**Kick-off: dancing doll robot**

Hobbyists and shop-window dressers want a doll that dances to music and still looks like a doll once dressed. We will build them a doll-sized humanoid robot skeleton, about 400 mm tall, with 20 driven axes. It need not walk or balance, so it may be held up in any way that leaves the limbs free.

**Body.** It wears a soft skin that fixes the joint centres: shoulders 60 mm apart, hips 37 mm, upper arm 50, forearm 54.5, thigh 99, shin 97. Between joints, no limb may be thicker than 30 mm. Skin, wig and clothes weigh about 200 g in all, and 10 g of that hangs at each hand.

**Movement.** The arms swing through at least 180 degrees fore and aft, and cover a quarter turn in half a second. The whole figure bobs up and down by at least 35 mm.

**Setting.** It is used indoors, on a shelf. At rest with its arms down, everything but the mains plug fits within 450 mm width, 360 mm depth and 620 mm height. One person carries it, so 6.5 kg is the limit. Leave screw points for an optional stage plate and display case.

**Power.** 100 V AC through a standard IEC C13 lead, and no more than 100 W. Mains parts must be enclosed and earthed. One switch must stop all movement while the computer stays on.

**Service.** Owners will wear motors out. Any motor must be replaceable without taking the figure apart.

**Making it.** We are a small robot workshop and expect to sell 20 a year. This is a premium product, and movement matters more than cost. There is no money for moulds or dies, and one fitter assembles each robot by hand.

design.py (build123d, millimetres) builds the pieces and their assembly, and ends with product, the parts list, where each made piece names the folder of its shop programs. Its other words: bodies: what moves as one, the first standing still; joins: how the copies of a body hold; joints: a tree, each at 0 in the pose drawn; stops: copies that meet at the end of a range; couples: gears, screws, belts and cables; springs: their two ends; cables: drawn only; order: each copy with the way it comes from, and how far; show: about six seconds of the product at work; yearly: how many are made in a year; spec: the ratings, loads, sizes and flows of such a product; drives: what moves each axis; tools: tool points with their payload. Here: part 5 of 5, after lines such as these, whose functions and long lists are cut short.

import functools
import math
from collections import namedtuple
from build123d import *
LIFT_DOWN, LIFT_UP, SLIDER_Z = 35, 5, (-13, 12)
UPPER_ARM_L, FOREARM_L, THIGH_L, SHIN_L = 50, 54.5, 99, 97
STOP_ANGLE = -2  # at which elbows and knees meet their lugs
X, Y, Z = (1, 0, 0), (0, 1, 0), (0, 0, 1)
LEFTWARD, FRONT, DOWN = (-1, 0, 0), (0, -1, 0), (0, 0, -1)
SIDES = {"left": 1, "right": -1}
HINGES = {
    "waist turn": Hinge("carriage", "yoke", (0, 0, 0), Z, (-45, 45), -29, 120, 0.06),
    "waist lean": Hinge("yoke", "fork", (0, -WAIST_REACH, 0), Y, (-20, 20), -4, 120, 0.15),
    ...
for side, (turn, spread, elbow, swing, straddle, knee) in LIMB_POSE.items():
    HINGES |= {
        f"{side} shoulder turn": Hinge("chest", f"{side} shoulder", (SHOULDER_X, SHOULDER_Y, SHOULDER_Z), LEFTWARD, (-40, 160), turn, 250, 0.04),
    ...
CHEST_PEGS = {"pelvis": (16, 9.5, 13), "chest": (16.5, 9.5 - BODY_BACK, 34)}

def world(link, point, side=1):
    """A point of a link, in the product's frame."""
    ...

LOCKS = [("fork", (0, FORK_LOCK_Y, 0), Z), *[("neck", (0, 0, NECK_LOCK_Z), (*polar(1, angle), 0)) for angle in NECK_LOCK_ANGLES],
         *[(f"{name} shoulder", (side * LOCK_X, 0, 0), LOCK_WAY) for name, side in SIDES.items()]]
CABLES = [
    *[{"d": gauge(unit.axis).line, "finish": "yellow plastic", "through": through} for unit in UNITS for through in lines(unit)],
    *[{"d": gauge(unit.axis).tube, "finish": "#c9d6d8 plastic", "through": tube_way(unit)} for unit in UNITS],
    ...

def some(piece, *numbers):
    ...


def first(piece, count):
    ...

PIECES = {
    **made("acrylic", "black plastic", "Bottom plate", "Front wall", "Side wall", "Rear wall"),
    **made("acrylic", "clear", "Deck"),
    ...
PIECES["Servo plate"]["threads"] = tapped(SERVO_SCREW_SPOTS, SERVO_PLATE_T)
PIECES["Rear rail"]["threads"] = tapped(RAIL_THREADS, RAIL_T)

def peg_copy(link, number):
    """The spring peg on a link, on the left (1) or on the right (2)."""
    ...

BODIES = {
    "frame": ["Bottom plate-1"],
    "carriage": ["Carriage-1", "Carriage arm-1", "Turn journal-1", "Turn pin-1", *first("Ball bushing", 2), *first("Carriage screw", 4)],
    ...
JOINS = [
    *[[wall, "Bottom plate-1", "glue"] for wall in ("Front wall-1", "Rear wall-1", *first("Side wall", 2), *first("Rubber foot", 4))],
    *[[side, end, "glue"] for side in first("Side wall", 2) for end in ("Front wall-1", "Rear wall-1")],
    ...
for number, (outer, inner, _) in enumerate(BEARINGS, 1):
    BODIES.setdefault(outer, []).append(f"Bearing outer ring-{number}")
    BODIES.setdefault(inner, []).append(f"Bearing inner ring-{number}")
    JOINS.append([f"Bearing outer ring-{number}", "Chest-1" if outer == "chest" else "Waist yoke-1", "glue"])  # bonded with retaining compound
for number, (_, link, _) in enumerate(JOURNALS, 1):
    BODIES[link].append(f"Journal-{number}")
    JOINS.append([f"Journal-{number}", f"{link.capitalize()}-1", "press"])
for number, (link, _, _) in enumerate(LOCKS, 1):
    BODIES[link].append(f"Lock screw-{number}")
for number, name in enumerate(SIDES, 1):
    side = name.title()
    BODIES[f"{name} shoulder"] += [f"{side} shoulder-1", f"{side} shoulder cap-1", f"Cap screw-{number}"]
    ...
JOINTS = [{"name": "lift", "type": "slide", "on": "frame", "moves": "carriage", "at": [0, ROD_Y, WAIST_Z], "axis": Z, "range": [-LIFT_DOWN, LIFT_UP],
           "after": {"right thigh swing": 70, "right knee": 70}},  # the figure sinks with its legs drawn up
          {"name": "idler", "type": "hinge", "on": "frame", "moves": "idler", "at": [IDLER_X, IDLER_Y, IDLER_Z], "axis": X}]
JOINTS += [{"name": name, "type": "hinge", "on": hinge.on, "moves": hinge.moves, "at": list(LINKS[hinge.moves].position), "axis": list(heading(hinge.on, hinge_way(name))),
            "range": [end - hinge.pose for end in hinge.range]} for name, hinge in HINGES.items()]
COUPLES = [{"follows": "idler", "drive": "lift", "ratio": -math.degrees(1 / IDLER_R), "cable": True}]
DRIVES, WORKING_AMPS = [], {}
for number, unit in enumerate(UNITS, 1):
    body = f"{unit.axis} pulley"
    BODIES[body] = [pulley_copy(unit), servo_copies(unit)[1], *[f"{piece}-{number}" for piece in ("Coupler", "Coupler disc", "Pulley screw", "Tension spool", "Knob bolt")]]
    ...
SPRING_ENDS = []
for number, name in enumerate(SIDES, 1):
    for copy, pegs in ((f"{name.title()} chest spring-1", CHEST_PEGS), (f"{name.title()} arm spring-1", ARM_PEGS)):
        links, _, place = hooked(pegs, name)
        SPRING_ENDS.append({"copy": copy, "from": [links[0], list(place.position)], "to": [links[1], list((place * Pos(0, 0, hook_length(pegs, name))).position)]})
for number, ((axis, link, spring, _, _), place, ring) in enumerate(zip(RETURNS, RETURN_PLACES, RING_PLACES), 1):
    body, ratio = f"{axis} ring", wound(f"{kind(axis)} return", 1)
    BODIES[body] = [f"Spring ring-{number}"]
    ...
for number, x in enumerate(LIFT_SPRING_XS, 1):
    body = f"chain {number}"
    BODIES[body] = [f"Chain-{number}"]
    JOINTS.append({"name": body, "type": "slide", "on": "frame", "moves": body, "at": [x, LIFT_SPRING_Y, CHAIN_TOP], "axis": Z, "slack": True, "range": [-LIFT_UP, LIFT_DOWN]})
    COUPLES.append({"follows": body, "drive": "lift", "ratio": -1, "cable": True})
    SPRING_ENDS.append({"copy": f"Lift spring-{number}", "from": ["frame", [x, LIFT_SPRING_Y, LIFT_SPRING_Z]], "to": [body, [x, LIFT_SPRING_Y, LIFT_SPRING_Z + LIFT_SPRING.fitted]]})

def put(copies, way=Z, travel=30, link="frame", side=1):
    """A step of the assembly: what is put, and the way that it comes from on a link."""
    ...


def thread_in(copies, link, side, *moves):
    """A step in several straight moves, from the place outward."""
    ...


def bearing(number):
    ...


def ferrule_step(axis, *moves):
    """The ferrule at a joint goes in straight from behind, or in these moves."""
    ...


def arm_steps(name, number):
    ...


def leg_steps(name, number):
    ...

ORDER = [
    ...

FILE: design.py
    {"group": "body", "steps": [
        {"put": ["Pelvis-1"]}, ferrule_step("chest lean", (0, 0, -12), (0, 20, 0)), *[ferrule_step(f"{name} thigh swing", (0, 0, 4.5), (0, 20, 0)) for name in SIDES],
        put(some("Anchor screw", 7, 8), FRONT, 15, "pelvis"), put("Hip axle-1", X, 30, "pelvis"), put("Sheath cover-1", FRONT, 15, "pelvis"), put(first("Cover screw", 2), FRONT, 15, "pelvis"),
        put("Chest-1", Z, 30, "chest"), put("Chest pin-1", Y, 25, "chest"), put(first("Anchor screw", 2), FRONT, 15, "chest"),
        put("Anchor screw-5", X, 10, "chest"), put("Anchor screw-6", LEFTWARD, 10, "chest"), ferrule_step("head turn", (0, 0, 15)),
        *[ferrule_step(f"{name} shoulder turn", (0, 0, -6), (15, 0, 0)) for name in SIDES],
        *[put([peg_copy(link, 1), peg_copy(link, 2)], Y, 10, link) for link in CHEST_PEGS], put(["Left chest spring-1", "Right chest spring-1"], Y, 20, "chest"),
        put(bearing(1), Z, 15, "chest"), thread_in(["Journal-1"], "chest", 1, (0, 0, -28), (0, -40, 0)),
        {"group": "neck", "steps": [{"put": ["Neck-1"]}, ferrule_step("head tilt", (0, 0, -15))]}, put("@neck", Z, 20, "chest"),
        *[put(f"Lock screw-{number}", way, 15, link) for number, (link, _, way) in enumerate(LOCKS, 1) if link == "neck"],
        {"group": "cross", "steps": [{"put": ["Neck cross-1"]}, ferrule_step("head nod")]},
        put("@cross", Z, 20, "cross"), put("Neck pin-1", FRONT, 15, "neck"), put("Head mount-1", Z, 20, "head"), put("Neck pin-2", X, 15, "head"),
        *arm_steps("left", 1), *arm_steps("right", 2),
        put("Chest plate-1", FRONT, 20, "chest"), put(first("Chest screw", 2), FRONT, 15, "chest"), put("Side screw-1", X, 10, "chest"), put("Side screw-2", LEFTWARD, 10, "chest"),
        *leg_steps("right", 2), *leg_steps("left", 1)]},
    put("@body", FRONT, 60, "fork"), put("Bow pin-1", X, 15, "fork"), put("Bow pin-2", LEFTWARD, 15, "fork"),
    {"group": "face", "steps": [
        {"put": ["Head face-1"]}, put(first("Magnet", 2), (0, 1, 1), 10, "head"),
        *[thread_in([f"Eyeball-{number}", f"Iris-{number}"], "head", side, (-1.2, 3.6, 0), (0, 0, -1), (-5, 12, 0), (0, 50, 0)) for number, side in enumerate(SIDES.values(), 1)]]},
    put("@face", Z, 50, "head"), put("Head screw-1", Z, 15, "head"),
    {"group": "crown", "steps": [{"put": ["Crown cap-1"]}, put(some("Magnet", 3, 4), (0, -1, -1), 10, "head")]},
    put("@crown", (0, 1, 1), 50, "head"),
]


def dance(seconds, lift, trunk, head, left_arm, right_arm, left_leg, right_leg):
    """A figure of the dance, in angles from upright."""
    angles = [*trunk, *head, *left_arm, *left_leg, *right_arm, *right_leg]
    return {"move": {"lift": lift, **{name: angle - hinge.pose for (name, hinge), angle in zip(HINGES.items(), angles)}}, "seconds": seconds}


SHOW = [dance(1.4, 4, (18, 0, 0, -3), (5, 12, 5), (45, 30, 95), (5, 35, 35), (5, 2, 8), (5, 0, 8)),
        dance(1.4, -18, (0, 0, 20, 0), (0, 0, 20), (-25, 40, 10), (-25, 40, 10), (70, 14, 85), (70, 14, 85)),
        dance(1.4, 2, (35, -8, -5, -18), (35, 15, -10), (150, 30, 40), (20, 85, 60), (-10, 3, 15), (65, 20, 90)),
        dance(1.4, 0, (-10, 8, 0, 5), (-40, -10, 0), (30, 70, 100), (150, 25, 20), (20, 30, 10), (0, 3, 5)),
        {"move": {name: 0 for name in ("lift", *HINGES)}, "seconds": 1.4}]

product = {
    "name": "Wire-driven dancing doll robot, 400 mm, 20 axes",
    "yearly": 20,
    "pieces": PIECES,
    "bodies": BODIES,
    "joins": JOINS,
    "joints": JOINTS,
    "stops": [{"joint": "lift", "at": at, "between": ["Carriage-1", "Post head-1"]} for at in (-LIFT_DOWN, LIFT_UP)]
    + [{"joint": f"{name} {axis}", "at": STOP_ANGLE - HINGES[f"{name} {axis}"].pose, "between": [f"{name.title()} {link}-1" for link in links]}
       for name in SIDES for axis, links in (("elbow", ("forearm", "upper arm")), ("knee", ("shin", "thigh")))],
    "couples": COUPLES,
    "drives": DRIVES,
    "springs": SPRING_ENDS,
    "cables": CABLES,
    "tools": [{"on": f"{name.title()} hand-1", "at": list(world(f"{name} forearm", (5, 0, -FOREARM_L - 15), side)), "payload_kg": 0.01} for name, side in SIDES.items()],
    "order": ORDER,
    "show": SHOW,
    "spec": {"size": [400, 320, 550], "grams": 5000, "volts": 100, "watts": 100},
}
